We inspect bridges, masts and façades for infrastructure owners, and now rent cranes for the high shots.
We want our own octocopter drone for aerial inspection, carrying a cinema camera and a recovery parachute.

1. Carry 10 kg under the hub, camera and its mount included. Take-off mass must stay below 25 kg, the limit of our operating category.
2. Fly 15 minutes at that load. Batteries are changed by hand, without tools.
3. Camera: 2.5 kg, 12 V, 24 W. The body is 100 wide, 134 high and 92 mm deep, with a side module standing 24 mm out on the right, seen from the front, and a lens 90 mm long and 92 mm across. The base has two 1/4-20 threads, 24 mm apart fore and aft and 5.5 mm deep.
4. Keep the picture steady, turn it full circle, and tilt it from straight down to 30° up. No landing gear may show at or below the horizon.
5. After the failure of any one rotor drive, flight computer or battery, it must still land under control.
6. If control is lost, it comes down under the parachute, released through its own radio and power. Our vans may carry no pyrotechnics.
7. In flight, no more than 2.0 m across. In the van it stands on its own gear, camera fitted and propellers off, within 800 x 800 mm and 850 mm high.
8. One person makes it ready to fly in 15 minutes.
9. Take landings at three times its weight on firm ground.
10. Work outdoors from -5 to +40 °C.
11. 40 aircraft a year, at a build cost under EUR 15,000 each without the camera.
12. The maker is a small metal-machining shop with a nylon printer. It can't laminate carbon, and there is no money for moulds.

The designer's answer:

**Eight rotors inside two metres**

I design for 23 kg in flight: 13 kg of aircraft and packs, and 10 kg of payload. Each rotor then lifts 23 x 9.81 / 8 = 28 N.

The eight rotors can stand in one ring, or in pairs on four arms. Pairs could swing 32-inch blades within 2 m and would need less power. But at equal thrust a propeller's torque grows with its diameter, so each motor would need 32 / 18 = 1.8 times the torque, and each hinge would bear two rotors' thrust. The ring wins with smaller motors and lighter hinges. If one of its rotors dies, the other seven can share the load, with lift and twist in balance and at most 40 N on any of them.

I take 18-inch blades (457 mm) on a 1,280 mm circle. Neighbours stand 490 mm apart, so the tips clear by 33 mm, and the aircraft measures 1,735 mm over the blades. Blades of 21 inches would fill the 2 m, but they need arms about 95 mm longer, and the folded arms would then reach the floor.

The discs add up to 1.31 m², so ideal hover power is 226^1.5 / √(2 x 1.225 x 1.31) = 1,900 W. I plan for 3,400 W, an overall efficiency of 56%. That is 425 W a rotor. At 85% motor efficiency and 4,600 rpm the torque is 361 / 482 = 0.75 N m. The chosen outrunner gives 0.8 continuous and 1.2 peak. With seven rotors working, the busiest needs about 1.1 N m: for a landing, not to carry on with. Both margins are thin and rest on estimated efficiencies, so the motor's heat must be measured, and a larger motor taken if it fails.

**Arms that fold under the hub**

Swung sideways by 90°, arms that reach 506 mm from their hinges would span 2 x √(176² + 506²) = 1,070 mm, too wide for the van. So they fold down, inside the landing gear. With the propellers off, the pods pass the skids by about 45 mm and hang 44 mm above the floor.

The hinge must carry thrust without play. I take 50 N at the rotor, 472 mm from the pin: 23.6 N m. It presses a heel on the arm's socket against the fork's floor, with about 970 N at 24 mm from the pin. The lock, a half-round cam with a knob at each end, therefore carries only the arm's weight. Half a turn frees it, and no tool is needed. Cam and hinge pin are stainless steel; fork and socket are milled 7075.

The tube is 25 x 1 mm. At the socket's mouth it sees 50 x 425 / 435 = 49 MPa and bends 3.3 mm. Carbon would be lighter, but the shop can't laminate it, so tubes and plates are 7075 from stock.

The hub is two 2.5 mm plates with 43 mm between them. Per millimetre of width the pair has a second moment of 2 x 2.5 x 22.75² = 2,590 mm⁴, against 10 for one 5 mm plate of the same weight. The gap also houses the power board, autopilots and radios.

**Two packs, sunk beside the canister**

Fifteen minutes at 3,400 W take 850 Wh, and 35 Wh more are lost inside the packs. Two packs of 22.2 V and 24 Ah in parallel hold 1,066 Wh. Each carries 77 A and makes 77² x 0.012 = 71 W of heat, so each hangs through an open well with its lower 42 mm in the air. Each pack is screwed under its own lid, held by two thumb screws and lifted by a strap.

A power board between the wells feeds eight arm plugs. A pair of leads and a signal wire run inside each tube, with slack that the fold draws out. Two autopilots share the board, and a watchdog hands over when the one in command falls silent. Their satellite receivers and compasses stand on a mast, 161 mm above the deck and away from the heavy currents.

**Legs out of the picture**

Fixed legs would always stand somewhere in a full-circle view, so they swing up 70°. The raised skids then lie about 230 mm above the lens.

On the ground each leg carries 113 N at 182 mm from its pivot. The link holds it at an 18 mm lever, so it pulls with 113 x 182 / 18 = 1,140 N. A hobby servo shouldn't feel that. With the leg down, a hook on the link lies round a fixed 8 mm pin, which takes the load. In the air, raising the leg needs about 0.6 N m at the 12.6 mm crank; the servo gives 1.1 rated and 3.2 peak.

**One drive, used three times**

Pan, roll and tilt use the same direct drive: a 40 mm frameless motor, two 6803 bearings, an absolute encoder and a slip ring. Three special drives could each be lighter, but one design gives 120 equal sets a year, and that serves the cost limit. Gears would add play to the picture.

Slots balance the camera fore and aft and sideways; its height is fixed to suit this camera. An error of 2 mm then costs only 2.5 x 9.81 x 0.002 = 0.05 N m. Pan needs most: some 4 kg at a 90 mm radius of gyration, brought to 90°/s in 0.2 s, take about 0.25 N m. The motor gives 0.3 rated and 0.85 peak.

The mount stands on eight silicone dampers, 12 N each at full payload. Four of the posts that hold their shelves pass through the payload plate and keep it if a damper tears.

**A parachute thrown by a spring**

Without pyrotechnics the choice is compressed gas or a spring. Gas leaks and needs a gauge; a spring is simply pressed down again. Mine pushes with 153 N and stores 0.5 x 153 x 0.135 = 10 J. The lid's hook carries 73 N, through the axis of a 6 mm half-round cam. The latch servo overcomes only friction, 2 x 73 N x 0.35 x 3 mm = 0.15 N m, against 0.3 rated. A separate terminator with its own radio and battery stops the motors and then turns the latch. A safety pin holds the lid on the ground.

**Making and putting together**

At 40 a year no mould pays. Plates up to 3 mm are cut by laser, tubes sawn, and thicker plates and loaded joints milled, with bores in line reamed in one set-up. Hub covers, wells and other lightly loaded shapes are printed in PA12.

Arms are finished first and screwed to the lower plate. Wells, board and avionics follow, then the upper plate, gear, canister, mast and gimbal. Side covers come off after one screw each. The autopilots lift out through a hatch under the canister.

**Check against the brief**

1. Payload and mass: met by the mass budget, 23 kg; the first aircraft must be weighed, since only 2 kg are left for what the budget misses. With gimbal and camera alone it is 17.3 kg. Any other load has only two slots and the pan drive's four M3 holes in the payload plate to hang from.
2. Flight time: 15 minutes leave 181 Wh. A call for landing at a fifth of the packs' charge would come after about 14.5 minutes, so they must call at 15% (the model still has a fifth), after 0.85 x 1,066 / 885 x 15 = 15.4 minutes, with 160 Wh left to land on. If a pack fails just then, the other's 80 Wh last 80 x 60 / (3,400 + 153² x 0.012) = 1.3 minutes. Both times are to be tested with the brakes and second servos fitted, whose weight eats into the 0.4 minutes to spare. Tool-free change: met, though every spare pack needs its own lid.
3. Camera: met. With its side module it takes 124 of the cage's 135 mm, the screws enter 4.5 mm, and it draws 2 A from a 3 A supply. It can shift only 3 mm toward its side module before it meets the cage.
4. Full circle and tilt: met, on slip rings without stops; the lens sweeps 127 mm round the tilt axis, and the crossbar stands 140 mm off. Clear view: met in level flight; in a bank beyond about 20° the lower skid dips to the horizon, so the autopilots must hold the bank to 15° while filming, at some cost in wind. Steadiness is to be tested. The drives have no brakes, so the camera swings loose when they are off; it needs a travel lock, not drawn yet.
5. Single failures: to be tested. One pack alone would carry 153 A through a socket rated at 150 A continuous and 250 A peak, enough only for a landing. Full motor power needs both packs.
6. Parachute: own radio and power, no pyrotechnics, met. Ejection and sink rate are to be tested. A dead terminator leaves the motors running, and the parachute with no release. The autopilots must therefore refuse take-off unless it reports itself and its battery in order, and land at once if that report stops or turns bad.
7. Size: met. 1,735 mm in flight; folded, 709 mm over the skids, about 530 mm front to back and 753 mm high.
8. Ready in 15 minutes: to be tested. The 16 propeller screws are the slow part.
9. Landing at three times the weight: to be tested. At the clamp's mouth the leg tube bends with 338 N x sin 20.5° x 453 mm / 331 mm³ = 162 MPa. I estimate first local yield at six times the weight, at a corner of the servo's window. A tilted landing with a leg's 338 N on one skid tip puts 338 x 158 / 166 = 322 MPa in the skid; 7075 yields at about 500.
10. Temperature: the 15 minutes are missed at +40 °C, and the rest is to be tested; the hot packs are the critical case. Uncooled, 71 W for 15 minutes would warm a pack by some 33 K, past the 70 °C at which it calls for a landing, so the air through its louvres has to be worked out. Thin hot air also takes 4% more power: the 15% call then comes after 14.7 minutes, a miss that needs larger packs or less mass. Cold cells hold less, so -5 °C needs its own flight.
11. Cost: not costed; the parts list must be priced against EUR 15,000 before release. Equal drives, stock tube and sheet, and printed covers serve it.
12. Shop limits: met, though the ejector spring and the circuit boards must be made outside.

Two more weak spots remain. An arm let fall on its stop strikes it with an estimated 11.5 kN, still to be tested, and could crush a finger. Each hinge needs a friction brake that holds the arm wherever it is let go. That need is missed: the brake's grip, its wear and its room in the fork have still to be worked out. And if a leg fails to come down, the aircraft lands on its camera and may tip with its blades turning. Each crank needs a second servo on its own supply, able to drag a dead one along; it adds about 70 g a leg. That need is missed too: how both servos join the crank, how hard a dead one drags and where the new leads run have still to be worked out.

The model below has neither the brakes nor the second servos yet, and release waits for both.

design.py (build123d, millimetres) builds the pieces and their assembly, and ends with product, the parts list, where each made piece names the folder of its shop programs. Its other words: bodies: what moves as one, the first standing still; joins: how the copies of a body hold; joints: a tree, each at 0 in the pose drawn; stops: copies that meet at the end of a range; loops: pins that close a linkage; followers: pushed along until they touch; springs: their two ends; cables: drawn only; order: each copy with the way it comes from, and how far; show: about six seconds of the product at work; yearly: how many are made in a year; spec: the ratings, loads, sizes and flows of such a product; drives: what moves each axis; tools: tool points with their payload; balances: it walks, flies, swims or balances; tolerances: datums, sizes and fits that matter, by piece. Part 1 of 5:

FILE: design.py
"""Folding heavy-lift octocopter with parachute, retracting legs and a three-axis camera gimbal. The nose points to -y."""

import math
from collections import namedtuple

from build123d import *


X, Y, Z = Vector(1, 0, 0), Vector(0, 1, 0), Vector(0, 0, 1)
UP = (Align.CENTER, Align.CENTER, Align.MIN)
DOWN = (Align.CENTER, Align.CENTER, Align.MAX)
SIDES = (1, -1)
QUARTERS = [(1, 1), (-1, 1), (-1, -1), (1, -1)]

# Holes and fits
PITCH = {2: 0.4, 3: 0.5, 4: 0.7, 5: 0.8, 6: 1.0}
CLEAR = {2: 2.4, 3: 3.4, 4: 4.5, 5: 5.5}
SINK = {3: 6.8}  # for ISO 10642 heads
PILOT = {2.9: 2.3, 2.2: 1.7}  # for tapping screws in nylon
LEAD_IN = 0.4
CLAMP_PLAY, BOND = 0.1, 0.2  # on a clamp's diameter; the glue line in a printed socket
PRESS, SEAT_PRESS = 0.02, 0.012  # dowel holes and bearing seats are this much under size
SAW_D, SLIT = 40, 1.5
WALL = 1.6  # printed shells
SERVO_EAR_T = 2.5

Hole3D = namedtuple("Hole3D", "kind at along d depth through sink")


def polar(r, angle):
    return r * math.cos(math.radians(angle)), r * math.sin(math.radians(angle))


def turned(point, angle):
    c, s = polar(1, angle)
    return point[0] * c - point[1] * s, point[0] * s + point[1] * c


def circle_of(d, count=4, first=45):
    return [polar(d / 2, first + k * 360 / count) for k in range(count)]


def both_sides(corners):
    """An outline that is symmetric about its x axis, from its upper half."""
    return [*corners, *[(x, -y, *r) for x, y, *r in reversed(corners)]]


def drilled(at, along, d, depth, through=True, sink=0):
    return Hole3D("drill", Vector(at), along, d, depth, through, sink)


def tapped(at, along, d, depth=7, through=False):
    return Hole3D("tap", Vector(at), along, d, depth, through, 0)


def reamed(at, along, d, depth, through=True, lead_in=LEAD_IN):
    return Hole3D("ream", Vector(at), along, d, depth, through, d + 2 * lead_in)


def bored(at, along, d, depth, through=False):
    return Hole3D("bore", Vector(at), along, d, depth, through, d + 2 * LEAD_IN)


def pinch(at, along, half):
    """An M3 screw across a slit: clear in the near lug, tapped in the far one."""
    return [drilled(Vector(at) - along * half, along, CLEAR[3], half), tapped(at, along, 3, half, True)]


# Hub
ARM_ANGLES = [22.5 + 45 * k for k in range(8)]
FACE_ANGLES = [45 * k for k in range(8)]
FLOOR, ROOF, PLATE = 534, 577, 2.5  # inner faces of the two hub plates, and their thickness
BELLY, DECK = FLOOR - PLATE, ROOF + PLATE
HUB_FLAT, COVER_HALF = 153, 23.5
NICHE_R, LOBE_R = 145, 168  # the covers' niche for a lock knob; the plate over a fork
COVER_SCREW_R, COVER_PEG_R, COVER_PEG_Y, COVER_HOLE_Z = 147.5, 148, 10, 14
COVER_PLAY = 0.6  # a cover hangs from the upper plate, this far over the lower one
PAN_WINDOW, HATCH_D, HUB_GROMMET = (80, 66), 76, (10, 7, 13, 1.5)

# Arm fold: sizes from the hinge pin, x outward
PIVOT_R, PIVOT_Z = 176, 548
DIHEDRAL, FOLD = 5.5, 90
FORK_BACK, FORK_NOSE, FORK_IN, FORK_OUT = -34, 8, 17.1, 24
FORK_LOW, FORK_HIGH = FLOOR - PIVOT_Z, ROOF - PIVOT_Z
HEEL_Z, BOSS_R = -9, 7  # the floor that takes the thrust; the socket's underside
FOLD_STOP_X = (HEEL_Z * math.cos(math.radians(DIHEDRAL - FOLD)) + BOSS_R) / math.sin(math.radians(DIHEDRAL - FOLD))
FORK_WINDOW = [(FOLD_STOP_X, FORK_IN - 7.2, 1), (FOLD_STOP_X - 5, FORK_IN - 7.2, 3.5), (FOLD_STOP_X - 5, FORK_IN, 3.5), (20, FORK_IN)]
FORK_SCREWS = [(x, s * 20.5) for x in (-30, -13) for s in SIDES]
HINGE_PIN_D, HINGE_PIN_L, HINGE_PRESS = 6, 50, 0.03  # ground to h6 for its bushes
HINGE_BUSH, BUSH_BEND = (HINGE_PIN_D, 8, 8, 12), 1  # ISO 3547: bore, outside, length and flange; the chamfer that clears the flange's bend
TAIL_R, LOCK_ANGLE, LOCK_D = 26, 146, 8
LOCK_AT = polar(TAIL_R + 0.3, LOCK_ANGLE)
CAM_D, CAM_HALF, CAM_WAIST, CAM_CORNER, CAM_FLAT, CAM_FLAT_FROM = LOCK_D - 0.05, 30, 16.6, 0.5, 3.3, 24.6
KNOB_D, KNOB_L, KNOB_BORE_L, KNOB_Y, KNOB_SCREW = 15, 9.5, 6, FORK_OUT + 0.2, 3
KNOB_CROWN, POINTER = 8, [(7, 0.6), (-2.5, 2.6, 1)]  # a raised arrow, which points up when the arm is locked
STOP_D, STOP_L, STOP_R, STOP_OUT, KNOB_STEP = 2.5, 8, 6.5, 2, 2.2  # a step in the knob meets this pin at locked and at open
STOP_AT = Vector(LOCK_AT) + Vector(polar(STOP_R, LOCK_ANGLE - 90))
DETENT_Y, DETENT_D, DETENT_BALL, PLUNGER_STROKE = 20.5, 2, 2.5, 0.8
PLUNGER_X = LOCK_AT[0] - LOCK_D / 2 - 0.1
BALL_X = LOCK_AT[0] - CAM_D / 2 - math.sqrt(DETENT_BALL**2 - DETENT_D**2) / 2 - 0.01
FORK_HOLES = [
    reamed((0, FORK_OUT, 0), -Y, HINGE_PIN_D - HINGE_PRESS, 2 * FORK_OUT),
    reamed((LOCK_AT[0], FORK_OUT, LOCK_AT[1]), -Y, LOCK_D, 2 * FORK_OUT),
    reamed((STOP_AT.X, FORK_OUT, STOP_AT.Y), -Y, STOP_D - PRESS, FORK_OUT - FORK_IN),
    *[tapped((x, y, z), way, 3) for z, way in ((FORK_HIGH, -Z), (FORK_LOW, Z)) for x, y in FORK_SCREWS],
    tapped((FORK_BACK, DETENT_Y, LOCK_AT[1]), X, 4, LOCK_AT[0] - FORK_BACK - 3, True),
]
CAM_HOLES = [drilled((*polar(CAM_D / 2, LOCK_ANGLE - 180), DETENT_Y), Vector(polar(1, LOCK_ANGLE)), DETENT_D, CAM_D)]
KNOB_HOLES = [tapped((KNOB_D / 2, 0, KNOB_SCREW), -X, 3, KNOB_D / 2 - 3, True)]

# Arm
TUBE_D, TUBE_WALL, TUBE_UP, GRIP = 25, 1, 11, 40
SOCKET_HALF, SOCKET_END, SOCKET_SQUARE, SOCKET_UNDER = 16, 47, 16, -4
SOCKET_LUG_HALF, SOCKET_LUG_Z, SOCKET_PINCH = 8, -11.5, [(28, -7.5), (41, -7.5)]
EAR_GAP, EAR_END, SOCKET_PIN_X = 16, 5, 23
ARM_GROMMET = (12, 8, 14, 1.5)  # hole, bore, flange and its thickness
SOCKET_SLIT = [(70, -18.5), (32, -18.5)]
NOTCH_AT = turned(LOCK_AT, -DIHEDRAL)
BUSH_SEATS = [reamed((0, s * SOCKET_HALF, 0), -s * Y, HINGE_BUSH[1], 2 * SOCKET_HALF, lead_in=BUSH_BEND) for s in SIDES]
SOCKET_HOLES = [
    reamed((NOTCH_AT[0], SOCKET_HALF, NOTCH_AT[1]), -Y, LOCK_D, 2 * SOCKET_HALF),
    *BUSH_SEATS,
    bored((SOCKET_END, 0, TUBE_UP), -X, TUBE_D + CLAMP_PLAY, GRIP),
    drilled((SOCKET_END - GRIP, 0, TUBE_UP), -X, ARM_GROMMET[0], SOCKET_END - GRIP - EAR_END),
    *[tapped((SOCKET_PIN_X, s * SOCKET_HALF, TUBE_UP), -s * Y, 3, 4, True) for s in SIDES],
    *[hole for x, z in SOCKET_PINCH for hole in pinch((x, 0, z), -Y, SOCKET_LUG_HALF)],
]

# Motor pod: sizes from where the motor's axis crosses the tube's
MOTOR_X = 472
SLEEVE_D, SLEEVE_X, SEAT_X, SEAT_STEP_X, SEAT_END = 29, -90, -60, -48, -30
SEAT_HALF, SEAT_TOP, SEAT_STEP = 15, 16, 10
SEAT_LUG_HALF, SEAT_LUG_Z, SEAT_LUG_END, SEAT_PINCH, SEAT_PIN_X = 8, -22, -82, (-86, -18), -56
SEAT_SLIT = [(-112, -29), (-76, -29)]
SEAT_SCREWS = [(x, s * 11) for x in (-43, -34) for s in SIDES]
LAMP_X, LAMP_D, LAMP_CAP_H, LAMP_STEM = -40, 9, 4.5, 10
SEAT_BORE, SEAT_SLEEVE_L = 15, 7  # the leads' way into the pod
SEAT_HOLES = [
    bored((SLEEVE_X, 0, 0), X, TUBE_D + CLAMP_PLAY, GRIP),
    drilled((SLEEVE_X + GRIP, 0, 0), X, SEAT_BORE, SEAT_END - SLEEVE_X - GRIP),
    *[tapped((x, y, SEAT_STEP), -Z, 3) for x, y in SEAT_SCREWS],
    drilled((LAMP_X, 0, SEAT_STEP), -Z, 5, 4),
    tapped((SEAT_PIN_X, 0, SEAT_TOP), -Z, 3, 4, True),
    *pinch((SEAT_PINCH[0], 0, SEAT_PINCH[1]), -Y, SEAT_LUG_HALF),
]
SOCKET_FLOOR, END_RELIEF = SOCKET_END - GRIP, 1  # the pin screws place the tube, whose sawn ends stay off both floors
TUBE_FROM = SOCKET_FLOOR + END_RELIEF
TUBE_L = MOTOR_X + SLEEVE_X + GRIP - END_RELIEF - TUBE_FROM
TUBE_HOLES = [
    drilled((SOCKET_PIN_X - TUBE_FROM, TUBE_D / 2, 0), -Y, 3.1, TUBE_D),
    drilled((MOTOR_X + SEAT_PIN_X - TUBE_FROM, 0, TUBE_D / 2), -Z, 3.1, 3),
]
POD_PLAN = [(-47.5, 20, 3), (-24, 29, 20), (6, 29, 30), (34, 18.5, 3)]
POD_LOW, POD_CHAMFER, MOTOR_PLATE = -20, 3, 3
POD_SCREWS, NOSE_SCREWS, NOSE_GRIP = [(-38, 19), (-38, -19)], [(28, 14.5), (28, -14.5)], 4.5
POD_VENTS = [-2, -6, -10]
POD_PANEL_X, POD_WINDOW, POD_WINDOW_Z = POD_PLAN[-1][0] - WALL, (19, 5, 1.5), -15  # the speed controller's light shows at the foot of the sunk panel
MOTOR_SCREWS = circle_of(25)
MOTOR_LEAD_X = 23
MOTOR_PLATE_HOLES = [drilled((x, y, 0), Z, CLEAR[3], MOTOR_PLATE, sink=SINK[3]) for x, y in MOTOR_SCREWS] + [tapped((x, y, 0), Z, 3, MOTOR_PLATE, True) for x, y in NOSE_SCREWS]
MOTOR_Z = SEAT_STEP + MOTOR_PLATE
ESC_L, ESC_W, ESC_H, ESC_X, PAD_T = 36, 30, 13, -4, 1
BELL_D, BELL_H, STATOR_D, STATOR_L, MOTOR_BASE = 62, 31, 52, 15, 5.5
PROP_D, PROP_PITCH, PROP_HUB_D, PROP_HUB_H = 457, 155, 24, 7
PROP_SCREWS = [(0, 6), (0, -6)]
PROP_CAP_D, PROP_CAP_T = 21, 3
PROP_CAP_HOLES = [drilled((x, y, PROP_CAP_T), -Z, CLEAR[3], PROP_CAP_T) for x, y in PROP_SCREWS]
# radius, chord, leading edge, thickness, height of the leading edge over the hub's middle
BLADE = [(9, 14, 7, 5, 0), (22, 19, 9, 4.6, 1.5), (42, 34, 13, 4, 4.5), (68, 45, 16, 3.6, 6.5), (100, 44, 16, 3.2, 6),
         (135, 37, 14, 2.6, 5), (170, 29, 11, 2, 4.5), (202, 20, 7, 1.5, 4), (221, 13, 3.5, 1.1, 3.6), (PROP_D / 2, 6, -0.5, 0.8, 3.2)]

# Batteries: each is screwed under its lid and hangs through a well beside the canister, its lower half in the open air
PACK_W, PACK_L, PACK_H, PACK_X = 67, 146, 91, 84  # 24 cells of size 21700, lying 3 wide, 2 long and 4 high
PACK_Z, PACK_PLAY = DECK - PACK_H, 0.4
LOUVRES, LOUVRE_PITCH, LOUVRE, LOUVRE_ZS = 10, 13, (5, 30), (23, 63)  # the upper row breathes through slots in the well
PACK_SCREWS, PACK_THREAD = [(10.5 * u, 45 * v) for u, v in QUARTERS], 5
WELL_W, WELL_L, WELL_LOW = PACK_W + 2 * (PACK_PLAY + WALL), PACK_L + 2 * (PACK_PLAY + WALL), BELLY - 1
NOSE_W, NOSE_END, NOSE_H = 35, 93, 12  # carries the pack's plug
SOCKET_Y, SOCKET_Z, SOCKET_BASE, SOCKET_EAR_T = 85, 542, (34, 17, 10), 2.5
SOCKET_EARS = [(s * 10, 12.5) for s in SIDES]
TOWER, TOWER_LEAD_IN, SHROUD_L = (30, 12.4, 25), 1.5, 14.5  # the pack's shroud slides over the socket's tower
CONTACT_D, CONTACT_OUT, CONTACT_L, CONTACT_RECESS = 8, 10, 17, 3
CONTACTS, SIGNAL_PINS = [(8.5, 0), (-8.5, 0)], [(0, y) for y in (-3, 0, 3)]  # plus and minus; CAN and the enable line
LID_T = 2.5
LID_PLAN = [(50.5, -98, 4), (97, -98, 6), (133, -62, 6), (133, -32, 4), (144, -26, 3), (144, 2, 3), (133, 8, 4), (133, 56, 4),
            (120, 72, 3), (112, 96, 6), (50.5, 96, 6)]
LID_SCREWS = [(69, -91), (58, 83)]
BUMPER_X, BUMPER_YS, BUMPER_L, BUMPER_W, BUMPER_T = 92, (-57, 34), 70, 10, 5
LID_SLOT_XS, LID_SLOT, LID_VENT = (76, 112), (9, 24), (2, 60)  # for the strap; the vent lies between them
STRAP_X, STRAP_Y, STRAP_SPAN, STRAP_H, STRAP_W, STRAP_T = 97, -12, 88, 46, 20, 1.5  # the slack loop that the pack is lifted by
RIGHT_LID_HOLES, LEFT_LID_HOLES = ([drilled((side * PACK_X + x, y, LID_T), -Z, CLEAR[3], LID_T, sink=SINK[3]) for x, y in PACK_SCREWS] for side in SIDES)

# Avionics
BOARD_W, BOARD_L, BOARD_T, BOARD_UP = 92, 154, 2.4, 8
BOARD_Z = FLOOR + BOARD_UP
BOARD_TOP = BOARD_Z + BOARD_T
BOARD_POSTS = [(40 * u, 28 * v) for u, v in QUARTERS]
PLUG_W, PLUG_H, PLUG_FROM, PLUG_TO = 15.5, 8.2, 61, 93
PLUG_PITCH, PLUG_PINS_Y = 7.2, PLUG_FROM + 2.8  # XT60
PLUG_PLACES = [(33, 1), (11, 1), (-11, 1), (-33, 1), (-33, -1), (-11, -1), (11, -1), (33, -1)]  # arm by arm: x, and the board's end
TERMINAL_W, TERMINAL_H, TERMINAL_Y, TERMINAL_XS = 13, 12, 51, (8.5, 26)  # plus, minus
TERMINAL_LEGS, TERMINAL_PITCH, TERMINAL_HOLE = 5, 2.54, 1.6  # rows each way
BOOT_H, BOOT_WALL, PACK_LEAD_D = 22, 1.5, 8
BOARD_SOCKETS = {"autopilot 1": (19, -40), "autopilot 2": (-19, -40), "video": (0, -40), "data radio": (22, -52), "receiver": (-22, -52), "gimbal": (0, -51),
                 "left leg": (-40, -43), "right leg": (40, 43), "terminator": (0, 38), "right enable": (-40, 39), "left enable": (-40, 48), "right pack": (22, 38), "left pack": (-22, 38)}
GIMBAL_PLUG = (17, 7, 17.5)  # Micro-Fit, ten ways, mated; it hangs under the board, through a window in the lower plate
GIMBAL_PITCH, GIMBAL_HOLE, GIMBAL_PEG_X, GIMBAL_PEG_BACK = 3, 1.02, 9, 0.94
MOUNT_H, TRAY_T, TRAY_L = 12, 1.5, 66
TRAY_Z = BOARD_TOP + MOUNT_H
AUTOPILOT, AUTOPILOT_X = (33, 62, 15), 18
RADIO, RECEIVER, VIDEO, TERMINATOR, CELL = (14, 40, 22), (10, 40, 22), (36, 24, 12), (32, 26, 8), (22, 30, 11)
RADIO_Z, VIDEO_Y, TERMINATOR_Y = 551, -124, 125
JACK_D, JACK_L, JACK_HOLE = 6.3, 8, 6.6  # SMA bulkhead jacks
AERIAL_L, AERIAL_RISE = 72, 16
SWITCH_BODY, SWITCH_POLES = (17, 12.7, 11), (-5, 0, 5)
BELLY_AERIALS = {"terminator": ((23, 134), 86), "control": ((-23, 134), 72), "video": ((0, -145), 20)}  # place and length; they hang in sight of the ground

# Parachute
CAN_D, CAN_WALL, CAN_H, CAN_FLOOR, COLLAR_H = 94, 1, 136, 3, 13
CAN_Z = DECK + CAN_FLOOR
CAN_SCREWS, CAN_EAR_T = circle_of(109), 5
RIM_D, RIM_SKIRT, RIM_H, RIM_FLARE = 98, 12, 3, 0.8
RIM_Z = CAN_Z + CAN_H
RIM_BORE, RIM_CORNER = CAN_D - 2 * CAN_WALL + 0.4, 2.7
BRIDLE_NOTCH = (14, 2.1)
CHUTE_LID_D, CHUTE_LID_T, CHUTE_OPEN = 101, 5, 110
CHUTE_POCKET_D, CHUTE_SKIN, CHUTE_RIBS = 86, 1.5, (10, 4)  # a spine from hinge to hook, and a cross rib
CHUTE_TOP = RIM_H + CHUTE_LID_T
# Hinge and latch: sizes (x, z) from the middle of the tube's end, with x toward the latch
LATCH_ANGLE = -60  # the servo hangs ahead of the right pack's strap, and high enough for the pack to lift out
LID_HINGE, LID_LUG_HALF, LID_EAR_YS, LID_EAR_HALF, LID_EAR_LOW, LID_PIN_HALF = (-56, -0.5), 6, (6.4, 12), 4, -4, 12.2
LID_STOP = Vector(LID_HINGE) + Vector(turned((-LID_EAR_HALF, CHUTE_TOP - LID_HINGE[1]), CHUTE_OPEN))  # where the open lid's ears meet the rim's shelf
# A half-round cam, borne on both sides, lies in a notch of the lid's hook. The hook's 73 N pass through its axis, and the servo only overcomes 0.15 N m of friction.
LATCH_AT, LATCH_D, LATCH_WAIST, LATCH_HALF, LATCH_SLOT_HALF, LATCH_END = (63, -6), 6, 4, 8, 3.5, 70
LATCH_CAM_D, LATCH_HEAD_D, LATCH_HEAD, LATCH_JAWS = LATCH_D - 0.05, 10, (8.2, 12.6), (5.6, 10)  # the head's ends; width and floor of its slot for the horn
HOOK_XS, HOOK_HALF, HOOK_LOW, HOOK_NOTCH, HOOK_LIP = (53, 62), 3, -12.5, (2.2, 6), -8.9  # the notch's depth and height
HORN, HORN_Z = (12, 5, 2.5), 13
LATCH_SERVO_Y, CRADLE_T = 25.8, 7  # the underside of the servo's ears
CRADLE_XS, CRADLE_ZS, CRADLE_PAD_X, CRADLE_SCREWS = (49, 73), (-29.5, 6), 56, [(53, -1), (53, -8)]
CRADLE_Y = LATCH_SERVO_Y - SERVO_EAR_T - CRADLE_T
FENDER_T, FENDER_BAR, FENDER_TIP, FENDER_HEEL = 3.5, 5, (58, -6), 44  # y and z of the bar's end; it keeps hand and pack off the servo
SAFETY_AT, SAFETY_D, SAFETY_L, SAFETY_OUT = (58, 0), 3, 19, 25  # the pin that is pulled before flight
RIM_HOLES = [
    reamed((LATCH_AT[0], LATCH_HALF, LATCH_AT[1]), -Y, LATCH_D, 2 * LATCH_HALF),
    drilled((SAFETY_AT[0], -LATCH_HALF, SAFETY_AT[1]), Y, SAFETY_D + 0.1, 2 * LATCH_HALF + RIM_CORNER),
    reamed((LID_HINGE[0], LID_LUG_HALF, LID_HINGE[1]), -Y, 3, 2 * LID_LUG_HALF),
    *[tapped((x, CRADLE_Y, z), -Y, 3) for x, z in CRADLE_SCREWS],
]
CHUTE_LID_HOLES = [
    drilled((LID_HINGE[0], LID_EAR_YS[1], LID_HINGE[1]), -Y, 3.1, 2 * LID_EAR_YS[1]),
    drilled((SAFETY_AT[0], -HOOK_HALF, SAFETY_AT[1]), Y, SAFETY_D + 0.6, 2 * HOOK_HALF),
]
SPRING_D, SPRING_WIRE, SPRING_COILS, SPRING_FITTED, SPRING_FREE = 50, 3, 7, 40, 175  # 153 N shut, 10 J
FLOOR_VENT_D, FLOOR_VENTS = 10, circle_of(64, 8, 22.5)
SPRING_GUIDE = SPRING_D / 2 - SPRING_WIRE - 0.6
PISTON_D, PISTON_T, PISTON_SKIRT, CANOPY_D = 91.2, 3, 34, 90
PISTON_Z = CAN_Z + SPRING_FITTED
PISTON_STROKE = RIM_Z + RIM_H - PISTON_Z + PISTON_SKIRT  # right out; a cord keeps piston and spring
LATCH_CABLE_AT = (22, 58)

# Satellite mast
MAST_Y, MAST_D, MAST_WALL, MAST_L, MAST_FOOT_T = -126, 8, 1.5, 153, 5
MAST_SCREWS = [(10 * u, 8 * v) for u, v in QUARTERS]
MAST_TOP = DECK + MAST_FOOT_T + MAST_L
PUCK_X, PUCK_D, PUCK_H, MAST_HEAD_T = 53, 52, 12, 3
MAST_CABLE_AT, MAST_TIES = (0, MAST_Y + 19), (-55, -95)

# Landing gear: the right leg, sizes from its pivot
LEG_X, LEG_Z, SPLAY, RETRACT = 160, 499, 20.5, 70
LEG_D, SKID_D, SKID_L, SKID_SLEEVE_D, SKID_SLEEVE_L = 22, 16, 360, 26, 90
SKID_SLEEVE_WALL = 5.25  # its bore is 3% under the skid
LEG_REACH = (LEG_Z - SKID_SLEEVE_D / 2) / math.cos(math.radians(SPLAY))
LEG_FROM, LEG_GAP = 28, 10.5
LEG_L = LEG_REACH - LEG_FROM - LEG_GAP
CLAMP_HALF, CLAMP_R, CLAMP_END, CLAMP_ROUND, CLAMP_LUG_HALF, CLAMP_LUG_Z = 13.9, 14.5, 66, 30, 8, -22
CLAMP_PINCH, CLAMP_PINS = [(47, -18), (60, -18)], (37, 58)
CLAMP_SLIT = [(90, -28.5), (52, -28.5)]
LINK_SLOT, LINK_SLOT_W = [(-24, -28.5), (14, -28.5)], 6.4
LEVER, LEVER_ANGLE, LINK_L, LINK_W, LINK_T = 22, -40, 32, 9, 5.8
LEVER_AT = polar(LEVER, LEVER_ANGLE)
CRANK = LEVER * math.sin(math.radians(RETRACT / 2))
LINK_ANGLE = SPLAY + LEVER_ANGLE + RETRACT / 2
LINK_END = Vector(turned(LEVER_AT, SPLAY - 90))
CRANK_PIN = LINK_END - Vector(polar(LINK_L, LINK_ANGLE))
SERVO_AT = CRANK_PIN + Vector(polar(CRANK, LINK_ANGLE))
# As the leg comes down, crank and link fall in line and the link's hook rises round the down-lock pin.
# Hook and pin then carry the aircraft; the link's wide eye keeps that load off crank and servo.
DOWN_LOCK_D, DOWN_LOCK_BACK, HOOK_PLAY, LINK_EYES = 8, 11.5, 0.1, (4.6, 4.1)
DOWN_LOCK_AT = CRANK_PIN - Vector(polar(DOWN_LOCK_BACK, LINK_ANGLE))
CHEEK_Y, CHEEK_T, CHEEK_TOP, CHEEK_LOW = 15, 6, ROOF - LEG_Z, -54
LEG_PIN_D, LEG_BUSH, GEAR_PIN_L = 8, (8, 10, 10, 15), 45  # the bush's bore, outside, length and flange
CHEEK_SPACERS = [(-14, 18), (-49, -21.5)]
TONGUE_X, TONGUE_W = -26, 22  # each cheek passes through the lower plate and is screwed to the upper one
CHEEK_SCREWS = [TONGUE_X + s * 7 for s in SIDES]
Servo = namedtuple("Servo", "long wide up down axis ears holes hole_d collar spline")
LEG_SERVO = Servo(40.4, 20, 10, 26.7, 10.1, 54.5, [(x, y) for x in (14.65, -34.85) for y in (5, -5)], 3.4, 1.6, 5.9)
LATCH_SERVO = Servo(22.8, 12.2, 6.8, 15.9, 6.1, 32.3, [(8.6, 0), (-19.2, 0)], 2.3, 4, 4.8)
SERVO_Y = CHEEK_Y + CHEEK_T + SERVO_EAR_T
SERVO_CABLE_AT = (130, 30)
CHEEK_HOLES = [
    reamed((0, 0, CHEEK_T), -Z, LEG_PIN_D - PRESS, CHEEK_T),
    reamed((DOWN_LOCK_AT.X, DOWN_LOCK_AT.Y, CHEEK_T), -Z, DOWN_LOCK_D - PRESS, CHEEK_T),
    *[tapped((x, CHEEK_TOP, CHEEK_T / 2), -Y, 3, 8.5) for x in CHEEK_SCREWS],
    *[drilled((x, y, CHEEK_T), -Z, CLEAR[3], CHEEK_T) for x, y in CHEEK_SPACERS],
    *[tapped((SERVO_AT.X + y, SERVO_AT.Y - x, CHEEK_T), -Z, 3, CHEEK_T, True) for x, y in LEG_SERVO.holes],
]
CLAMP_HOLES = [
    reamed((0, CLAMP_HALF, 0), -Y, LEG_BUSH[1], 2 * CLAMP_HALF),
    reamed((LEVER_AT[0], CLAMP_HALF, LEVER_AT[1]), -Y, 4 - PRESS, 2 * CLAMP_HALF),
    bored((CLAMP_END, 0, 0), -X, LEG_D + CLAMP_PLAY, CLAMP_END - LEG_FROM),
    *[hole for x, z in CLAMP_PINCH for hole in pinch((x, 0, z), -Y, CLAMP_LUG_HALF)],
    *[tapped((x, 0, CLAMP_R), -Z, 3, 4, True) for x in CLAMP_PINS],
]
LINK_HOLES = [drilled((0, 0, LINK_T), -Z, LINK_EYES[0], LINK_T), reamed((LINK_L, 0, LINK_T), -Z, LINK_EYES[1], LINK_T)]
LEG_HOLES = [drilled((x - LEG_FROM, 0, LEG_D / 2), -Z, 3.1, 3) for x in CLAMP_PINS]
TEE_D, TEE_L, TEE_CROSS_D, TEE_CROSS_L, TEE_SQUARE, TEE_TAPER = 27, 38, 21, 44, -16, 15
TEE_PINCH, TEE_LUG_HALF, TEE_LUG_Z, TEE_LUG_END = (-33.5, -17.5), 8, -22, -29
TEE_SLIT = [(-62, -28.5), (-29, -28.5)]
TEE_HOLES = [
    bored((-TEE_L, 0, 0), X, LEG_D + CLAMP_PLAY, TEE_L - LEG_GAP),
    drilled((0, TEE_CROSS_L / 2, 0), -Y, SKID_D + BOND, TEE_CROSS_L, sink=SKID_D + BOND + 2 * LEAD_IN),
    *pinch((TEE_PINCH[0], 0, TEE_PINCH[1]), -Y, TEE_LUG_HALF),
]

# Gimbal mount
DAMPER_Y, DAMPER_XS, POST_XS = 88, (78, 98), (61, 115)
POST_L, SHELF_T, SHELF_W, DAMPER_H, DAMPER_D, DAMPER_NECK = 60, 2, 22, 16, 19, 10
SHELF_Z = BELLY - POST_L - SHELF_T
PAYLOAD_Z, PAYLOAD_T = BELLY - POST_L + DAMPER_H, 3
PAYLOAD_PLAN = [(42, 72, 8), (48, 78, 8), (109, 78, 6), (109, 101, 8), (56, 101, 12), (8, 72, 15)]

# Gimbal drive, one for each axis: z from the housing's front face
HOUSING_D, HOUSING_L, FRONT_WALL, SPIGOT_D, SPIGOT_L = 48, 33, 6, 29, 2
SHAFT_D, BEARING_D, BEARING_W, SHOULDER_D = 17, 26, 5, 23.5  # 6803
STACK_D, STACK_BORE, STACK_Z, STACK_L, END_TURNS, COIL_R = 40, 25.5, 10, 16, 3.6, 16
OUTPUT, FLANGE_D, FLANGE_RECESS, SHAFT_END, SHAFT_BORE = 8, 26, 0.8, 40.3, 6
CAP_END, COVER_END, COVER_FLANGE = 38, 42, 1.5
# From the shaft's shoulder to its clip, bearing, spacer, shim, rotor, encoder ring, spacer and bearing lie face to face; the shim is picked to fill the length.
# The rear bearing locates the shaft, and a wave washer behind the front one's sliding outer ring preloads both.
ROTOR_ZS, SPACER_D, SPACER_BORE, SHIM_D, SHIM_T = (STACK_Z - 2, STACK_Z + STACK_L + 2), 19.2, SHAFT_D + 0.05, 24, 1  # DIN 988
WAVE_D, WAVE_BORE, WAVE_T, WAVE_H, SLIDING_FIT = 25.6, 21.4, 0.3, 1.4, 0.02
ENCODER_D, ENCODER_T, READER_D, READER_BORE, READER_T, READER_SEAT = 24.7, 2, 36, 20, 1.5, HOUSING_L - 1
ROTOR_SPACER_ZS, ENCODER_SPACER_ZS = (BEARING_W - SPIGOT_L, ROTOR_ZS[0] - SHIM_T), (ROTOR_ZS[1] + ENCODER_T, CAP_END - BEARING_W)
SLIP_RING_D, SLIP_RING_Z, SLIP_RING_ROOM = 12.4, 10.5, 13.5
SLIP_HEAD_D, SLIP_HEAD_H, SLIP_EAR_T, SLIP_SCREWS = 14, 5.5, 1.5, [(0, 15), (0, -15)]  # the fixed leads leave the head sideways
STUB_D, STUB_Z, SLEEVE_BORE, SLEEVE_L = 5.1, -1.5, 5, 21  # a soft sleeve in the shaft turns the slip ring's stub, and takes its 24 leads, 4.5 across
HOUSING_SCREWS, FLANGE_SCREWS, CAP_SCREWS = circle_of(35), circle_of(12), circle_of(44)
MOTOR_LEAD_Z, MOTOR_LEAD_HOLE, MOTOR_LEAD_BORE = 28, 5, 4  # for three phases and the encoder's wires, 3.2 across
HOUSING_GROOVE_D, HOUSING_GROOVE = 47, (22, 24)
HOUSING_HOLES = [
    *[tapped((x, y, 0), Z, 3, FRONT_WALL, True) for x, y in HOUSING_SCREWS],
    *[tapped((x, y, HOUSING_L), -Z, 2, 6.5) for x, y in CAP_SCREWS],
    drilled((HOUSING_D / 2, 0, MOTOR_LEAD_Z), -X, MOTOR_LEAD_HOLE, 5),
]
PAYLOAD_HOLES = [drilled((x, y, PAYLOAD_T), -Z, CLEAR[3], PAYLOAD_T) for x, y in HOUSING_SCREWS]
SHAFT_HOLES = [tapped((x, y, -OUTPUT), Z, 3, 8) for x, y in FLANGE_SCREWS]
CAP_HOLES = [drilled((x, y, CAP_END), -Z, 2.2, CAP_END - HOUSING_L) for x, y in CAP_SCREWS]
COVER_HOLES = [*[drilled((x, y, CAP_END + COVER_FLANGE), -Z, 2.2, COVER_FLANGE) for x, y in CAP_SCREWS], *[tapped((x, y, COVER_END), -Z, 2, COVER_END - CAP_END, True) for x, y in SLIP_SCREWS]]


def flange_seat(face, thick):
    """The holes for a drive's output flange in a link; face is the link's face, with z toward the drive."""
    return [bored(face.origin, -face.z_dir, FLANGE_D + 0.05, FLANGE_RECESS), drilled(face.from_local_coords((0, 0, -FLANGE_RECESS)), -face.z_dir, SHAFT_BORE, thick - FLANGE_RECESS),
            *[drilled(face.from_local_coords((x, y, -FLANGE_RECESS)), -face.z_dir, CLEAR[3], thick - FLANGE_RECESS) for x, y in FLANGE_SCREWS]]


def housing_seat(face, thick):
    """The holes for a drive's housing in a link; face is the link's face, with z toward the drive."""
    return [bored(face.origin, -face.z_dir, SPIGOT_D + 0.05, thick, True), *[drilled(face.from_local_coords(p), -face.z_dir, CLEAR[3], thick) for p in HOUSING_SCREWS]]


# Gimbal frame: sizes from the point where the roll and tilt axes meet
GIMBAL_Z, TILT = 243, 32
PAN_Y = 33.5  # the pan axis passes through the centre of mass of all that it turns
LINK_GAP = OUTPUT - FLANGE_RECESS  # from a housing's face to the link that it turns
PAN_TOP = PAYLOAD_Z + PAYLOAD_T - LINK_GAP - GIMBAL_Z
ARM_HALF, PAN_PAD, POST_Y, POST_D, PAN_LOW, POST_GRIP, POST_LUG = 15, 8, 167, 22, 116, 36, 23
# The arm slides fore and aft in the pan head's groove, to balance another camera
HEAD_W, HEAD_L, HEAD_T, HEAD_LIP, HEAD_WEB, HEAD_RECESS_D, PAN_SCREW, PAN_TRIM = 36, 48, 10, 2.5, 7, 20, 17, 12
PAN_SLOT = 2 * (PAN_SCREW + PAN_TRIM) + CLEAR[5]
HEAD_HOLES = [
    *flange_seat(Plane.XY, HEAD_WEB),
    bored((0, 0, -HEAD_T), Z, HEAD_RECESS_D, HEAD_T - HEAD_WEB),
    *[tapped((0, s * PAN_SCREW, 0), -Z, 5, HEAD_T, True) for s in SIDES],
]
ARM_TOP, PAN_SLOPE = PAN_TOP - HEAD_T, 37
PAN_BEAM = Plane((0, 119, 185), x_dir=(0, *polar(1, -PAN_SLOPE)), z_dir=X)  # the middle of the controller's pocket in the slanting beam
PAN_POCKET, PAN_WEB, PAN_COVER_T, PAN_COVER_SCREW = (62, 22), 3, 1.5, 35
CONTROLLER = (54, 18, 12)
PAN_SOCKET, ROLL_SOCKET, MOTOR_SOCKET = (-12, 4), (12, -4), (18, 4)  # in its top, for the two slip rings and the roll motor
RING_PLUG_L, MOTOR_PLUG_L, SMALL_PLUG_W, SMALL_PLUG_IN, SMALL_PLUG_OUT = 26, 12, 5, 5, 5
COVER_NOTCHES = [(PAN_SOCKET[0] - 2, 10), (ROLL_SOCKET[0] + 4.5, 15)]  # place, width; the cover slides over the plugged leads
PAN_SLIT = [(POST_Y + 29, PAN_LOW - 24), (POST_Y + 29, PAN_LOW + 17)]
PAN_PINCH, PAN_PIN = [PAN_LOW + 5, PAN_LOW + 17], PAN_LOW + 22


def post_pins(z):
    """Two screws whose tips stand in the post's wall: they clock it, and keep it should the clamp slacken."""
    return [tapped((s * ARM_HALF, POST_Y, z), -s * X, 3, 4.5, True) for s in SIDES]


PAN_HOLES = [
    bored((0, POST_Y, PAN_LOW), Z, POST_D + CLAMP_PLAY, POST_GRIP),
    *[hole for z in PAN_PINCH for hole in pinch((0, POST_Y + 18, z), -X, ARM_HALF)],
    *post_pins(PAN_PIN),
    *[tapped(PAN_BEAM.from_local_coords((s * PAN_COVER_SCREW, 0, ARM_HALF)), -X, 3) for s in SIDES],
]
FOOT_Y, FOOT_T, FOOT_LOW, FOOT_TOP, FOOT_GRIP = POST_Y - ARM_HALF, 5, 25, 55, 27
FOOT_SLIT = [(POST_Y + 29, FOOT_TOP + 24), (POST_Y + 29, FOOT_LOW)]
FOOT_PINCH, FOOT_PIN = [FOOT_TOP - 7, FOOT_TOP - 21], FOOT_TOP - 14
ROLL_FACE = Plane((0, FOOT_Y + FOOT_T, 0), x_dir=X, z_dir=Y)
FOOT_HOLES = [
    *housing_seat(ROLL_FACE, FOOT_T),
    bored((0, POST_Y, FOOT_TOP), -Z, POST_D + CLAMP_PLAY, FOOT_GRIP),
    *[hole for z in FOOT_PINCH for hole in pinch((0, POST_Y + 18, z), -X, ARM_HALF)],
    *post_pins(FOOT_PIN),
]
POST_Z, POST_WALL = FOOT_TOP - FOOT_GRIP, 1.5
POST_TUBE_L = PAN_LOW + POST_GRIP - 2 - POST_Z
POST_HOLES = [drilled((POST_D / 2, 0, z - POST_Z), -X, 3.1, POST_D) for z in (FOOT_PIN, PAN_PIN)]
CAGE_LEFT, CAGE_RIGHT, CAGE_LOW, CAGE_TOP, CAGE_HALF, CAGE_T, BASE_T = -62, 87, -85, 77, 15, 7, 12
TILT_FACE = Plane((CAGE_LEFT - LINK_GAP, 0, 0), x_dir=Y, z_dir=-X)
YOKE_BACK, BAR_T, BAR_H, YOKE_T, IDLER_X, IDLER_T = FOOT_Y + FOOT_T - LINK_GAP, 10, 30, 5, CAGE_RIGHT + 11, 8
YOKE_LEFT = CAGE_LEFT - LINK_GAP + YOKE_T
YOKE_SCREWS, YOKE_DOWELS = ([(YOKE_BACK - BAR_T / 2, s * z) for s in SIDES] for z in (4.5, 11))
DOWEL_D, DOWEL_L, DOWEL_GRIP = 3, 12, 7  # they hold the two ends of the tilt axis in line
BAR_SLOTS = [(-35, 32), (50, 60)]  # place, length
BAR_HOLES = [
    *flange_seat(Plane((0, YOKE_BACK, 0), x_dir=X, z_dir=Y), BAR_T),
    *[tapped((x, y, z), way, 4, 10) for x, way in ((YOKE_LEFT, X), (IDLER_X, -X)) for y, z in YOKE_SCREWS],
    *[reamed((x, y, z), way, DOWEL_D - PRESS, DOWEL_GRIP + 2, False) for x, way in ((YOKE_LEFT, X), (IDLER_X, -X)) for y, z in YOKE_DOWELS],
]


def yoke_joint(thick):
    return [*[drilled((y, z, thick), -Z, CLEAR[4], thick) for y, z in YOKE_SCREWS], *[reamed((y, z, thick), -Z, DOWEL_D - PRESS, thick) for y, z in YOKE_DOWELS]]


YOKE_SLOT_END, LEAD_COVER_END, LEAD_COVER_W, LEAD_COVER_SCREW, LEAD_COVER_OUT = 128, 62, 23, 67, (36, -5)
LEAD_COVER_IN = (8, 9)  # the hole's size and height
YOKE_HOLES = [*housing_seat(Plane.XY.offset(YOKE_T), YOKE_T), *yoke_joint(YOKE_T), tapped((LEAD_COVER_SCREW, 0, YOKE_T), -Z, 3, YOKE_T, True)]
IDLER_HOLES = [bored((0, 0, IDLER_T), -Z, 16 - SEAT_PRESS, 5), drilled((0, 0, IDLER_T - 5), -Z, 13, IDLER_T - 5), *yoke_joint(IDLER_T)]  # for a 688 bearing
AXLE_WASHER_T = 1.6  # ISO 7089 M6; it spans the thread's relief
AXLE_D, AXLE_THREAD_L, AXLE_L, AXLE_HEAD_D, AXLE_HEAD_L = 8, 8.5, IDLER_X + IDLER_T + 0.5 - CAGE_RIGHT - AXLE_WASHER_T, 18, 13
AXLE_FLATS = 16  # for a spanner
CAGE_SLOTS = [(41, 46), (-43, 50)]  # place, length
CAGE_SPAN = CAGE_RIGHT - CAGE_LEFT - 2 * CAGE_T
CAGE_SCREWS = [(s * 9, z) for z in (CAGE_TOP - CAGE_T / 2, CAGE_LOW + BASE_T / 2) for s in SIDES]
CAGE_SIDE_HOLES = [drilled((y, z, CAGE_T), -Z, CLEAR[3], CAGE_T, sink=SINK[3]) for y, z in CAGE_SCREWS]
DRIVEN_SIDE_HOLES = CAGE_SIDE_HOLES + flange_seat(Plane.XY.offset(CAGE_T), CAGE_T)
LEAD_GROOVE = (20, 3)  # sinks the flange's screws and the leads, so that the camera slides right up to this side
IDLE_SIDE_HOLES = CAGE_SIDE_HOLES + [tapped((0, 0, CAGE_T), -Z, 6, CAGE_T, True)]
CAMERA_X, CAMERA_W, CAMERA_H, CAMERA_FRONT, CAMERA_BACK, LENS_Z, LENS_D, LENS_L = 3, 100, 134, -19, 73, 19, 92, 90
CAMERA_SOCKETS, CAMERA_PLUG_IN, CAMERA_PLUG_OUT, CAMERA_BOOT = [(-32, -14), (-32, 10)], (6, 8), (11, 14), (14, 9)  # supply and video, in its back
RECORD_AT, MONITOR_AT = (CAMERA_W / 2 + 12, -14), (CAMERA_W / 2 + 12, 48)
CAMERA_PLATE_T, CAMERA_PLATE_W, CAMERA_SCREWS = 5, 40, (33, 57)
CAMERA_Z = CAGE_LOW + BASE_T + CAMERA_PLATE_T
CAMERA_THREAD, CAMERA_SCREW_L = 5.5, 9.5  # ISO 1222: the screw stands 4.5 out of the plate
PLATE_SCREW, ROLL_TRIM, PLATE_RECESS = 9, 10, (10, 5)  # the plate slides sideways on the cage's base, to balance; the width and depth for screw and washer
ROLL_SLOT = 2 * (PLATE_SCREW + ROLL_TRIM)
CAMERA_PLATE_HOLES = [tapped((s * PLATE_SCREW, 0, CAMERA_PLATE_T), -Z, 4, CAMERA_PLATE_T, True) for s in SIDES]
SENSOR_X, SENSOR_Z, SENSOR_SCREW, SENSOR_BOARD, SENSOR_CASE, SENSOR_GAP = 49, CAGE_LOW + BASE_T / 2, 18, (46, 16), (54, 24, 11), 3
SENSOR_DROP, SENSOR_BOARD_T = 2, 1.6  # the case hangs this far below its screws


def bar_ends(z):
    return [tapped((x, y, z), way, 3, 7) for x, way in ((CAGE_LEFT + CAGE_T, X), (CAGE_RIGHT - CAGE_T, -X)) for y, _ in CAGE_SCREWS[:2]]


CAGE_TOP_HOLES = bar_ends(CAGE_T / 2)
CAGE_BASE_HOLES = [
    *bar_ends(BASE_T / 2),
    *[tapped((SENSOR_X + s * SENSOR_SCREW, -CAGE_HALF, BASE_T / 2), Y, 3, 6.5) for s in SIDES],
]

# Holes of the hub plates, from the middle of the hub
HUB_FORK_SCREWS = [turned((PIVOT_R + x, y), a) for a in ARM_ANGLES for x, y in FORK_SCREWS]
HUB_POSTS = [(u * x, v * DAMPER_Y) for u, v in QUARTERS for x in POST_XS]
HUB_GEAR_SCREWS = [(s * (LEG_X + x), s * v * (CHEEK_Y + CHEEK_T / 2)) for s in SIDES for v in SIDES for x in CHEEK_SCREWS]
UPPER_PLATE_HOLES = [drilled((x, y, PLATE), -Z, CLEAR[3], PLATE, sink=SINK[3]) for x, y in HUB_GEAR_SCREWS]
HUB_LID_SCREWS = [(s * x, y) for s in SIDES for x, y in LID_SCREWS]
HUB_MAST_SCREWS = [(x, MAST_Y + y) for x, y in MAST_SCREWS]
HUB_CLINCH_NUTS = HUB_LID_SCREWS + HUB_MAST_SCREWS + CAN_SCREWS
LOWER_GROMMETS = [(s * SERVO_CABLE_AT[0], s * SERVO_CABLE_AT[1]) for s in SIDES]
UPPER_GROMMETS = [MAST_CABLE_AT, LATCH_CABLE_AT]
HUB_COVER_SCREWS = [polar(COVER_SCREW_R, a) for a in FACE_ANGLES]
NICHE = turned((HUB_FLAT, -COVER_HALF), 22.5)  # a cover's corner, seen from the arm beside it


# Features that many pieces share


def outline(corners, plane=Plane.XY):
    """A sketch through corners (x, y, radius); the radius may be left off."""
    with BuildSketch(plane) as sketch:
        Polygon(*[c[:2] for c in corners], align=None)
        for radius in sorted({c[2] for c in corners if len(c) > 2 and c[2]}):
            spots = [c[:2] for c in corners if c[2:] == (radius,)]
            fillet([v for v in sketch.vertices() if any(math.dist((v.X, v.Y), p) < 1e-4 for p in spots)], radius)
    return sketch.sketch


def spin(corners, mode=Mode.ADD):
    """Revolves corners (radius, z) about the z axis."""
    revolve(outline(corners, Plane.XZ), Axis.Z, mode=mode)


def cut_holes(holes):
    for hole in holes:
        with Locations(Plane(hole.at, z_dir=hole.along)):
            Cylinder(hole.d / 2, hole.depth, align=UP, mode=Mode.SUBTRACT)
            if hole.kind == "tap" and not hole.through:  # the core drill goes three pitches deeper
                Cylinder((hole.d - PITCH[hole.d]) / 2, hole.depth + 3 * PITCH[hole.d], align=UP, mode=Mode.SUBTRACT)
            if hole.kind == "ream" and not hole.through:  # the drill's point
                with Locations((0, 0, hole.depth)):
                    Cone(hole.d / 2, 0, 0.3 * hole.d, align=UP, mode=Mode.SUBTRACT)
            if hole.sink:
                Cone(hole.sink / 2, hole.d / 2, (hole.sink - hole.d) / 2, align=UP, mode=Mode.SUBTRACT)


def saw_slit(plane, path, width=SLIT):
    """What a slitting saw takes, whose centre follows the path."""
    a, b = Vector(path[0]), Vector(path[1])
    with BuildSketch(plane) as cut:
        SlotCenterPoint((a + b) / 2, a, SAW_D)
    extrude(cut.sketch, width / 2, both=True, mode=Mode.SUBTRACT)


def trim_to(section, length):
    """Takes off what lies outside the section, over that length along its normal."""
    with BuildPart() as waste:
        face = section.face()
        with Locations(Plane(face.center(), z_dir=face.normal_at())):
            Cylinder(60, length, align=UP)
        extrude(section, length, mode=Mode.SUBTRACT)
    add(waste.part, mode=Mode.SUBTRACT)


def rebate_lug(corners, half):
    """Thins a clamp's lug to half on each side of the slit, within the corners (x, z)."""
    for side in SIDES:
        extrude(outline(corners, Plane.XZ.offset(-side * half)), 20, dir=side * Y, mode=Mode.SUBTRACT)


def tube(d, wall, length, holes=()):
    with BuildPart() as part:
        with BuildSketch(Plane.YZ):
            Circle(d / 2)
            Circle(d / 2 - wall, mode=Mode.SUBTRACT)
        extrude(amount=length)
        cut_holes(holes)
    return part.part


def ring(outer, inner, low, high):
    with BuildPart() as part:
        spin([(inner / 2, low), (outer / 2, low), (outer / 2, high), (inner / 2, high)])
    return part.part


# Standard parts


def screw(head, d, length, key, socket_z):
    """head: its corners (radius, z) from the shank to the axis."""
    with BuildPart() as part:
        spin([(0, -length), (0.38 * d, -length), (d / 2, 0.12 * d - length), *head])
        with BuildSketch(Plane.XY.offset(socket_z)):
            RegularPolygon(key / 2, 6, major_radius=False)
        extrude(amount=d, mode=Mode.SUBTRACT)
    return part.part


def cap_screw(d, length):
    r, key = {2: (1.9, 1.5), 3: (2.75, 2.5), 4: (3.5, 3), 5: (4.25, 4), 6.35: (4.75, 4.75)}[d]
    return screw([(d / 2, 0), (r, 0), (r, 0.9 * d), (r - 0.08 * d, d), (0, d)], d, length, key, 0.45 * d)


def button_screw(d, length):
    r, k = 0.95 * d, 0.55 * d
    return screw([(d / 2, 0), (r, 0), (r, 0.15 * k), (0.75 * r, 0.7 * k), (0.45 * r, k), (0, k)], d, length, d / 2 + 0.5, 0.3 * k)


def flat_screw(d, length):
    return screw([(d / 2, -0.62 * d), (1.12 * d, 0), (0, 0)], d, length, d / 2 + 0.5, -0.44 * d)


def set_screw(d, length):
    return screw([(d / 2, 0), (0, 0)], d, length, d / 2, -0.4 * length)


def tapping_screw(d, length):
    with BuildPart() as part:
        spin([(0, -length), (0.1 * d, -length), (d / 2, 0.8 * d - length), (d / 2, 0), (0.95 * d, 0), (0.95 * d, 0.48 * d), (0.62 * d, 0.83 * d), (0, 0.83 * d)])
        with BuildSketch(Plane.XY.offset(0.4 * d)):
            Rectangle(d, 0.22 * d)
            Rectangle(0.22 * d, d)
        extrude(amount=d, mode=Mode.SUBTRACT)
    return part.part


def dowel(d, length):
    with BuildPart() as part:
        Cylinder(d / 2, length, align=UP)
        chamfer(part.edges().filter_by(GeomType.CIRCLE), 0.1 * d)
    return part.part


def standoff(d, length):
    """Tapped M3 at both ends."""
    with BuildPart() as part:
        Cylinder(d / 2, length, align=UP)
        cut_holes([drilled((0, 0, 0), Z, 3, 8), drilled((0, 0, length), -Z, 3, 8)])
    return part.part

def flanged_bush(bore, outer, length, flange):
    with BuildPart() as part:
        spin([(bore / 2, 1), (flange / 2, 1), (flange / 2, 0), (outer / 2, 0), (outer / 2, 1.5 - length), (outer / 2 - 0.3, 1 - length), (bore / 2, 1 - length)])
    return part.part


def grommet(hole, bore, flange, lip, panel):
    """The panel's upper face is z = 0."""
    with BuildPart() as part:
        spin([(bore / 2, lip, 0.2 * lip), (flange / 2, lip, 0.4 * lip), (flange / 2, 0, 0.4 * lip), (hole / 2, 0), (hole / 2, -panel), (flange / 2, -panel, 0.4 * lip),
              (flange / 2, -panel - lip, 0.4 * lip), (bore / 2, -panel - lip, 0.2 * lip)])
    return part.part


def make_wave_washer():
    def edge(d):
        rise = (WAVE_H - WAVE_T) / 2
        return Edge.make_spline([(*polar(d / 2, a), rise + polar(rise, 3 * a)[0]) for a in range(0, 360, 10)], periodic=True)

    with BuildPart() as part:
        extrude(Face.make_surface_from_curves(edge(WAVE_BORE), edge(WAVE_D)), WAVE_T, dir=Z)
    return part.part


def make_clinch_nut():
    with BuildPart() as part:
        spin([(1.5, -0.9), (2.1, -0.9), (2.1, 0), (3.15, 0), (3.15, 1.5), (1.5, 1.5)])
    return part.part


def make_thumb_screw():
    with BuildPart() as part:
        spin([(0, -8), (1.1, -8), (1.5, -7.6), (1.5, 0), (4.5, 0), (4.5, 2.6), (4, 3), (0, 3)])
        with PolarLocations(4.7, 12):
            Cylinder(0.6, 3, align=UP, mode=Mode.SUBTRACT)
    return part.part


def make_shoulder_screw():
    return screw([(1.5, -1.5), (1.1, -1.5), (1.1, 0), (2, 0), (2, 6), (3.5, 6), (3.5, 8.7), (3.2, 9), (0, 9)], 3, 7, 2, 7.5)


def make_circlip():
    with BuildPart() as part:
        with BuildSketch():
            with Locations((0, 0.46)):
                Circle(9.94)
            with Locations((0, -8.5)):
                RectangleRounded(10, 6, 1.5)
            Circle(8.1, mode=Mode.SUBTRACT)
            Rectangle(3.3, 14, align=(Align.CENTER, Align.MAX), mode=Mode.SUBTRACT)
            with Locations((3.35, -9.6), (-3.35, -9.6)):
                Circle(0.85, mode=Mode.SUBTRACT)
        extrude(amount=1)
    return part.part


def make_plunger_body():
    with BuildPart() as part:
        spin([(0, -9), (1.7, -9), (2, -8.7), (2, -0.3), (1.7, 0), (1.3, 0), (1.3, -5.5), (0, -5.5)])
        with Locations((0, 0, -9)):
            Box(4, 0.6, 0.7, align=UP, mode=Mode.SUBTRACT)
    return part.part


def make_plunger_ball():
    with BuildPart() as part:
        with Locations((0, 0, PLUNGER_STROKE - DETENT_BALL / 2)):
            Sphere(DETENT_BALL / 2)
    return part.part


def servo_case(servo):
    """The ears' underside lies on z = 0, the output is the z axis, and the longer end points to -x."""
    with BuildPart() as part:
        with BuildSketch(Plane.XY.offset(-servo.down)):
            with Locations((servo.axis - servo.long / 2, 0)):
                RectangleRounded(servo.long, servo.wide, 1.5)
        extrude(amount=servo.down + servo.up)
        with BuildSketch():
            with Locations((servo.axis - servo.long / 2, 0)):
                RectangleRounded(servo.ears, servo.wide, 1.5)
            with Locations(*servo.holes):
                Circle(servo.hole_d / 2, mode=Mode.SUBTRACT)
        extrude(amount=SERVO_EAR_T)
        Cylinder(servo.axis * 0.3 + 3.5, servo.up + servo.collar, align=UP)
        with Locations((0, 0, servo.up + servo.collar)):
            Cylinder(servo.spline / 2 + 0.05, 6, align=DOWN, mode=Mode.SUBTRACT)
    return part.part


def cased_unit(size, ports=1):
    """A bought electronic unit, standing on z = 0, with a row of plugs at each end."""
    with BuildPart() as part:
        Box(*size, align=UP)
        fillet(part.edges().filter_by(Axis.Z), 2)
        chamfer(part.edges().group_by(Axis.Z)[-1], 0.8)
        with Locations((0, 0, size[2] - 3)):
            with GridLocations(size[0] / (ports + 0.5), size[1], ports, 2):
                Box(5, 2, 2.4, mode=Mode.SUBTRACT)
    return part.part


# Arms


def make_hinge_fork():
    with BuildPart() as part:
        side = [(FORK_BACK, FORK_LOW), (FORK_NOSE, FORK_LOW, 7), (FORK_NOSE, 5, 10), (LOBE_R - PIVOT_R, FORK_HIGH, 2), (FORK_BACK, FORK_HIGH)]
        extrude(outline(side, Plane.XZ), FORK_OUT, both=True)
        with Locations((0, 0, HEEL_Z)):
            Box(100, 2 * FORK_IN, 50, align=UP, mode=Mode.SUBTRACT)
        # The floor ends in a tongue, which stops the folded arm.
        extrude(outline(both_sides(FORK_WINDOW), Plane.XY.offset(FORK_LOW)), HEEL_Z - FORK_LOW, mode=Mode.SUBTRACT)
        cut_holes(FORK_HOLES)
    return part.part


def make_arm_socket():
    heel_back = turned((-math.sqrt(TAIL_R**2 - HEEL_Z**2), HEEL_Z), -DIHEDRAL)
    with BuildPart() as part:
        with BuildSketch(Plane.XZ):
            add(outline([(0, TAIL_R), heel_back, (*turned((-12, HEEL_Z), -DIHEDRAL), 3), (-4, -BOSS_R, 12), (SOCKET_SQUARE + 1, -BOSS_R, 6),
                         (SOCKET_SQUARE + 6, SOCKET_LUG_Z, 2), (SOCKET_END, SOCKET_LUG_Z), (SOCKET_END, TAIL_R)]))
            with BuildLine():
                ThreePointArc((0, TAIL_R), polar(TAIL_R, LOCK_ANGLE), heel_back)
                Line(heel_back, (0, TAIL_R))
            make_face()
        extrude(amount=SOCKET_HALF, both=True)
        section = [(SOCKET_HALF, TAIL_R, 12), (SOCKET_HALF, 1, 8), (SOCKET_LUG_HALF, SOCKET_LUG_Z)]
        trim_to(outline([*section, *[(-y, *rest) for y, *rest in reversed(section)]], Plane.YZ.offset(SOCKET_SQUARE)), GRIP)
        rebate_lug([(SOCKET_SQUARE, -20), (SOCKET_SQUARE, SOCKET_UNDER, 5.5), (60, SOCKET_UNDER), (60, -20)], SOCKET_LUG_HALF)
        with Locations((EAR_END, 0, 0)):  # the leads pass between the two ears
            Box(40, EAR_GAP, 70, align=(Align.MAX, Align.CENTER, Align.CENTER), mode=Mode.SUBTRACT)
        cut_holes(SOCKET_HOLES)
        saw_slit(Plane.XZ, SOCKET_SLIT)
    return part.part


def make_lock_cam():
    with BuildPart() as part:
        Cylinder(CAM_D / 2, 2 * CAM_HALF)
        chamfer(part.edges().filter_by(GeomType.CIRCLE), LEAD_IN)
        waist = outline(both_sides([(CAM_D, CAM_WAIST), (0, CAM_WAIST, CAM_CORNER)]), Plane.XZ)
        extrude(waist, CAM_D, both=True, mode=Mode.SUBTRACT)
        with Locations(*[(CAM_FLAT, 0, s * (CAM_FLAT_FROM + 5)) for s in SIDES]):
            Box(2, CAM_D, 10, align=(Align.MIN, Align.CENTER, Align.CENTER), mode=Mode.SUBTRACT)
        cut_holes(CAM_HOLES)
    return part.part


KNOB_PROFILE = [(KNOB_D / 2 - 0.4, 0), (KNOB_D / 2, 0.4), (KNOB_D / 2, KNOB_L - 3), (KNOB_D / 2 - 3, KNOB_L)]


def make_lock_knob():
    with BuildPart() as part:
        spin([(0, KNOB_BORE_L), (LOCK_D / 2, KNOB_BORE_L), (LOCK_D / 2, LEAD_IN), (LOCK_D / 2 + LEAD_IN, 0), *KNOB_PROFILE, (0, KNOB_L)])
        trim_to(outline(both_sides(POINTER), Plane.XY.offset(KNOB_CROWN)), KNOB_L - KNOB_CROWN)
        with Locations((STOP_D / 2, 0, 0)):
            Box(KNOB_D, KNOB_D + 1, KNOB_STEP, align=(Align.MAX, Align.CENTER, Align.MIN), mode=Mode.SUBTRACT)
        cut_holes(KNOB_HOLES)
    return part.part


def make_arm_tube():
    return tube(TUBE_D, TUBE_WALL, TUBE_L, TUBE_HOLES)
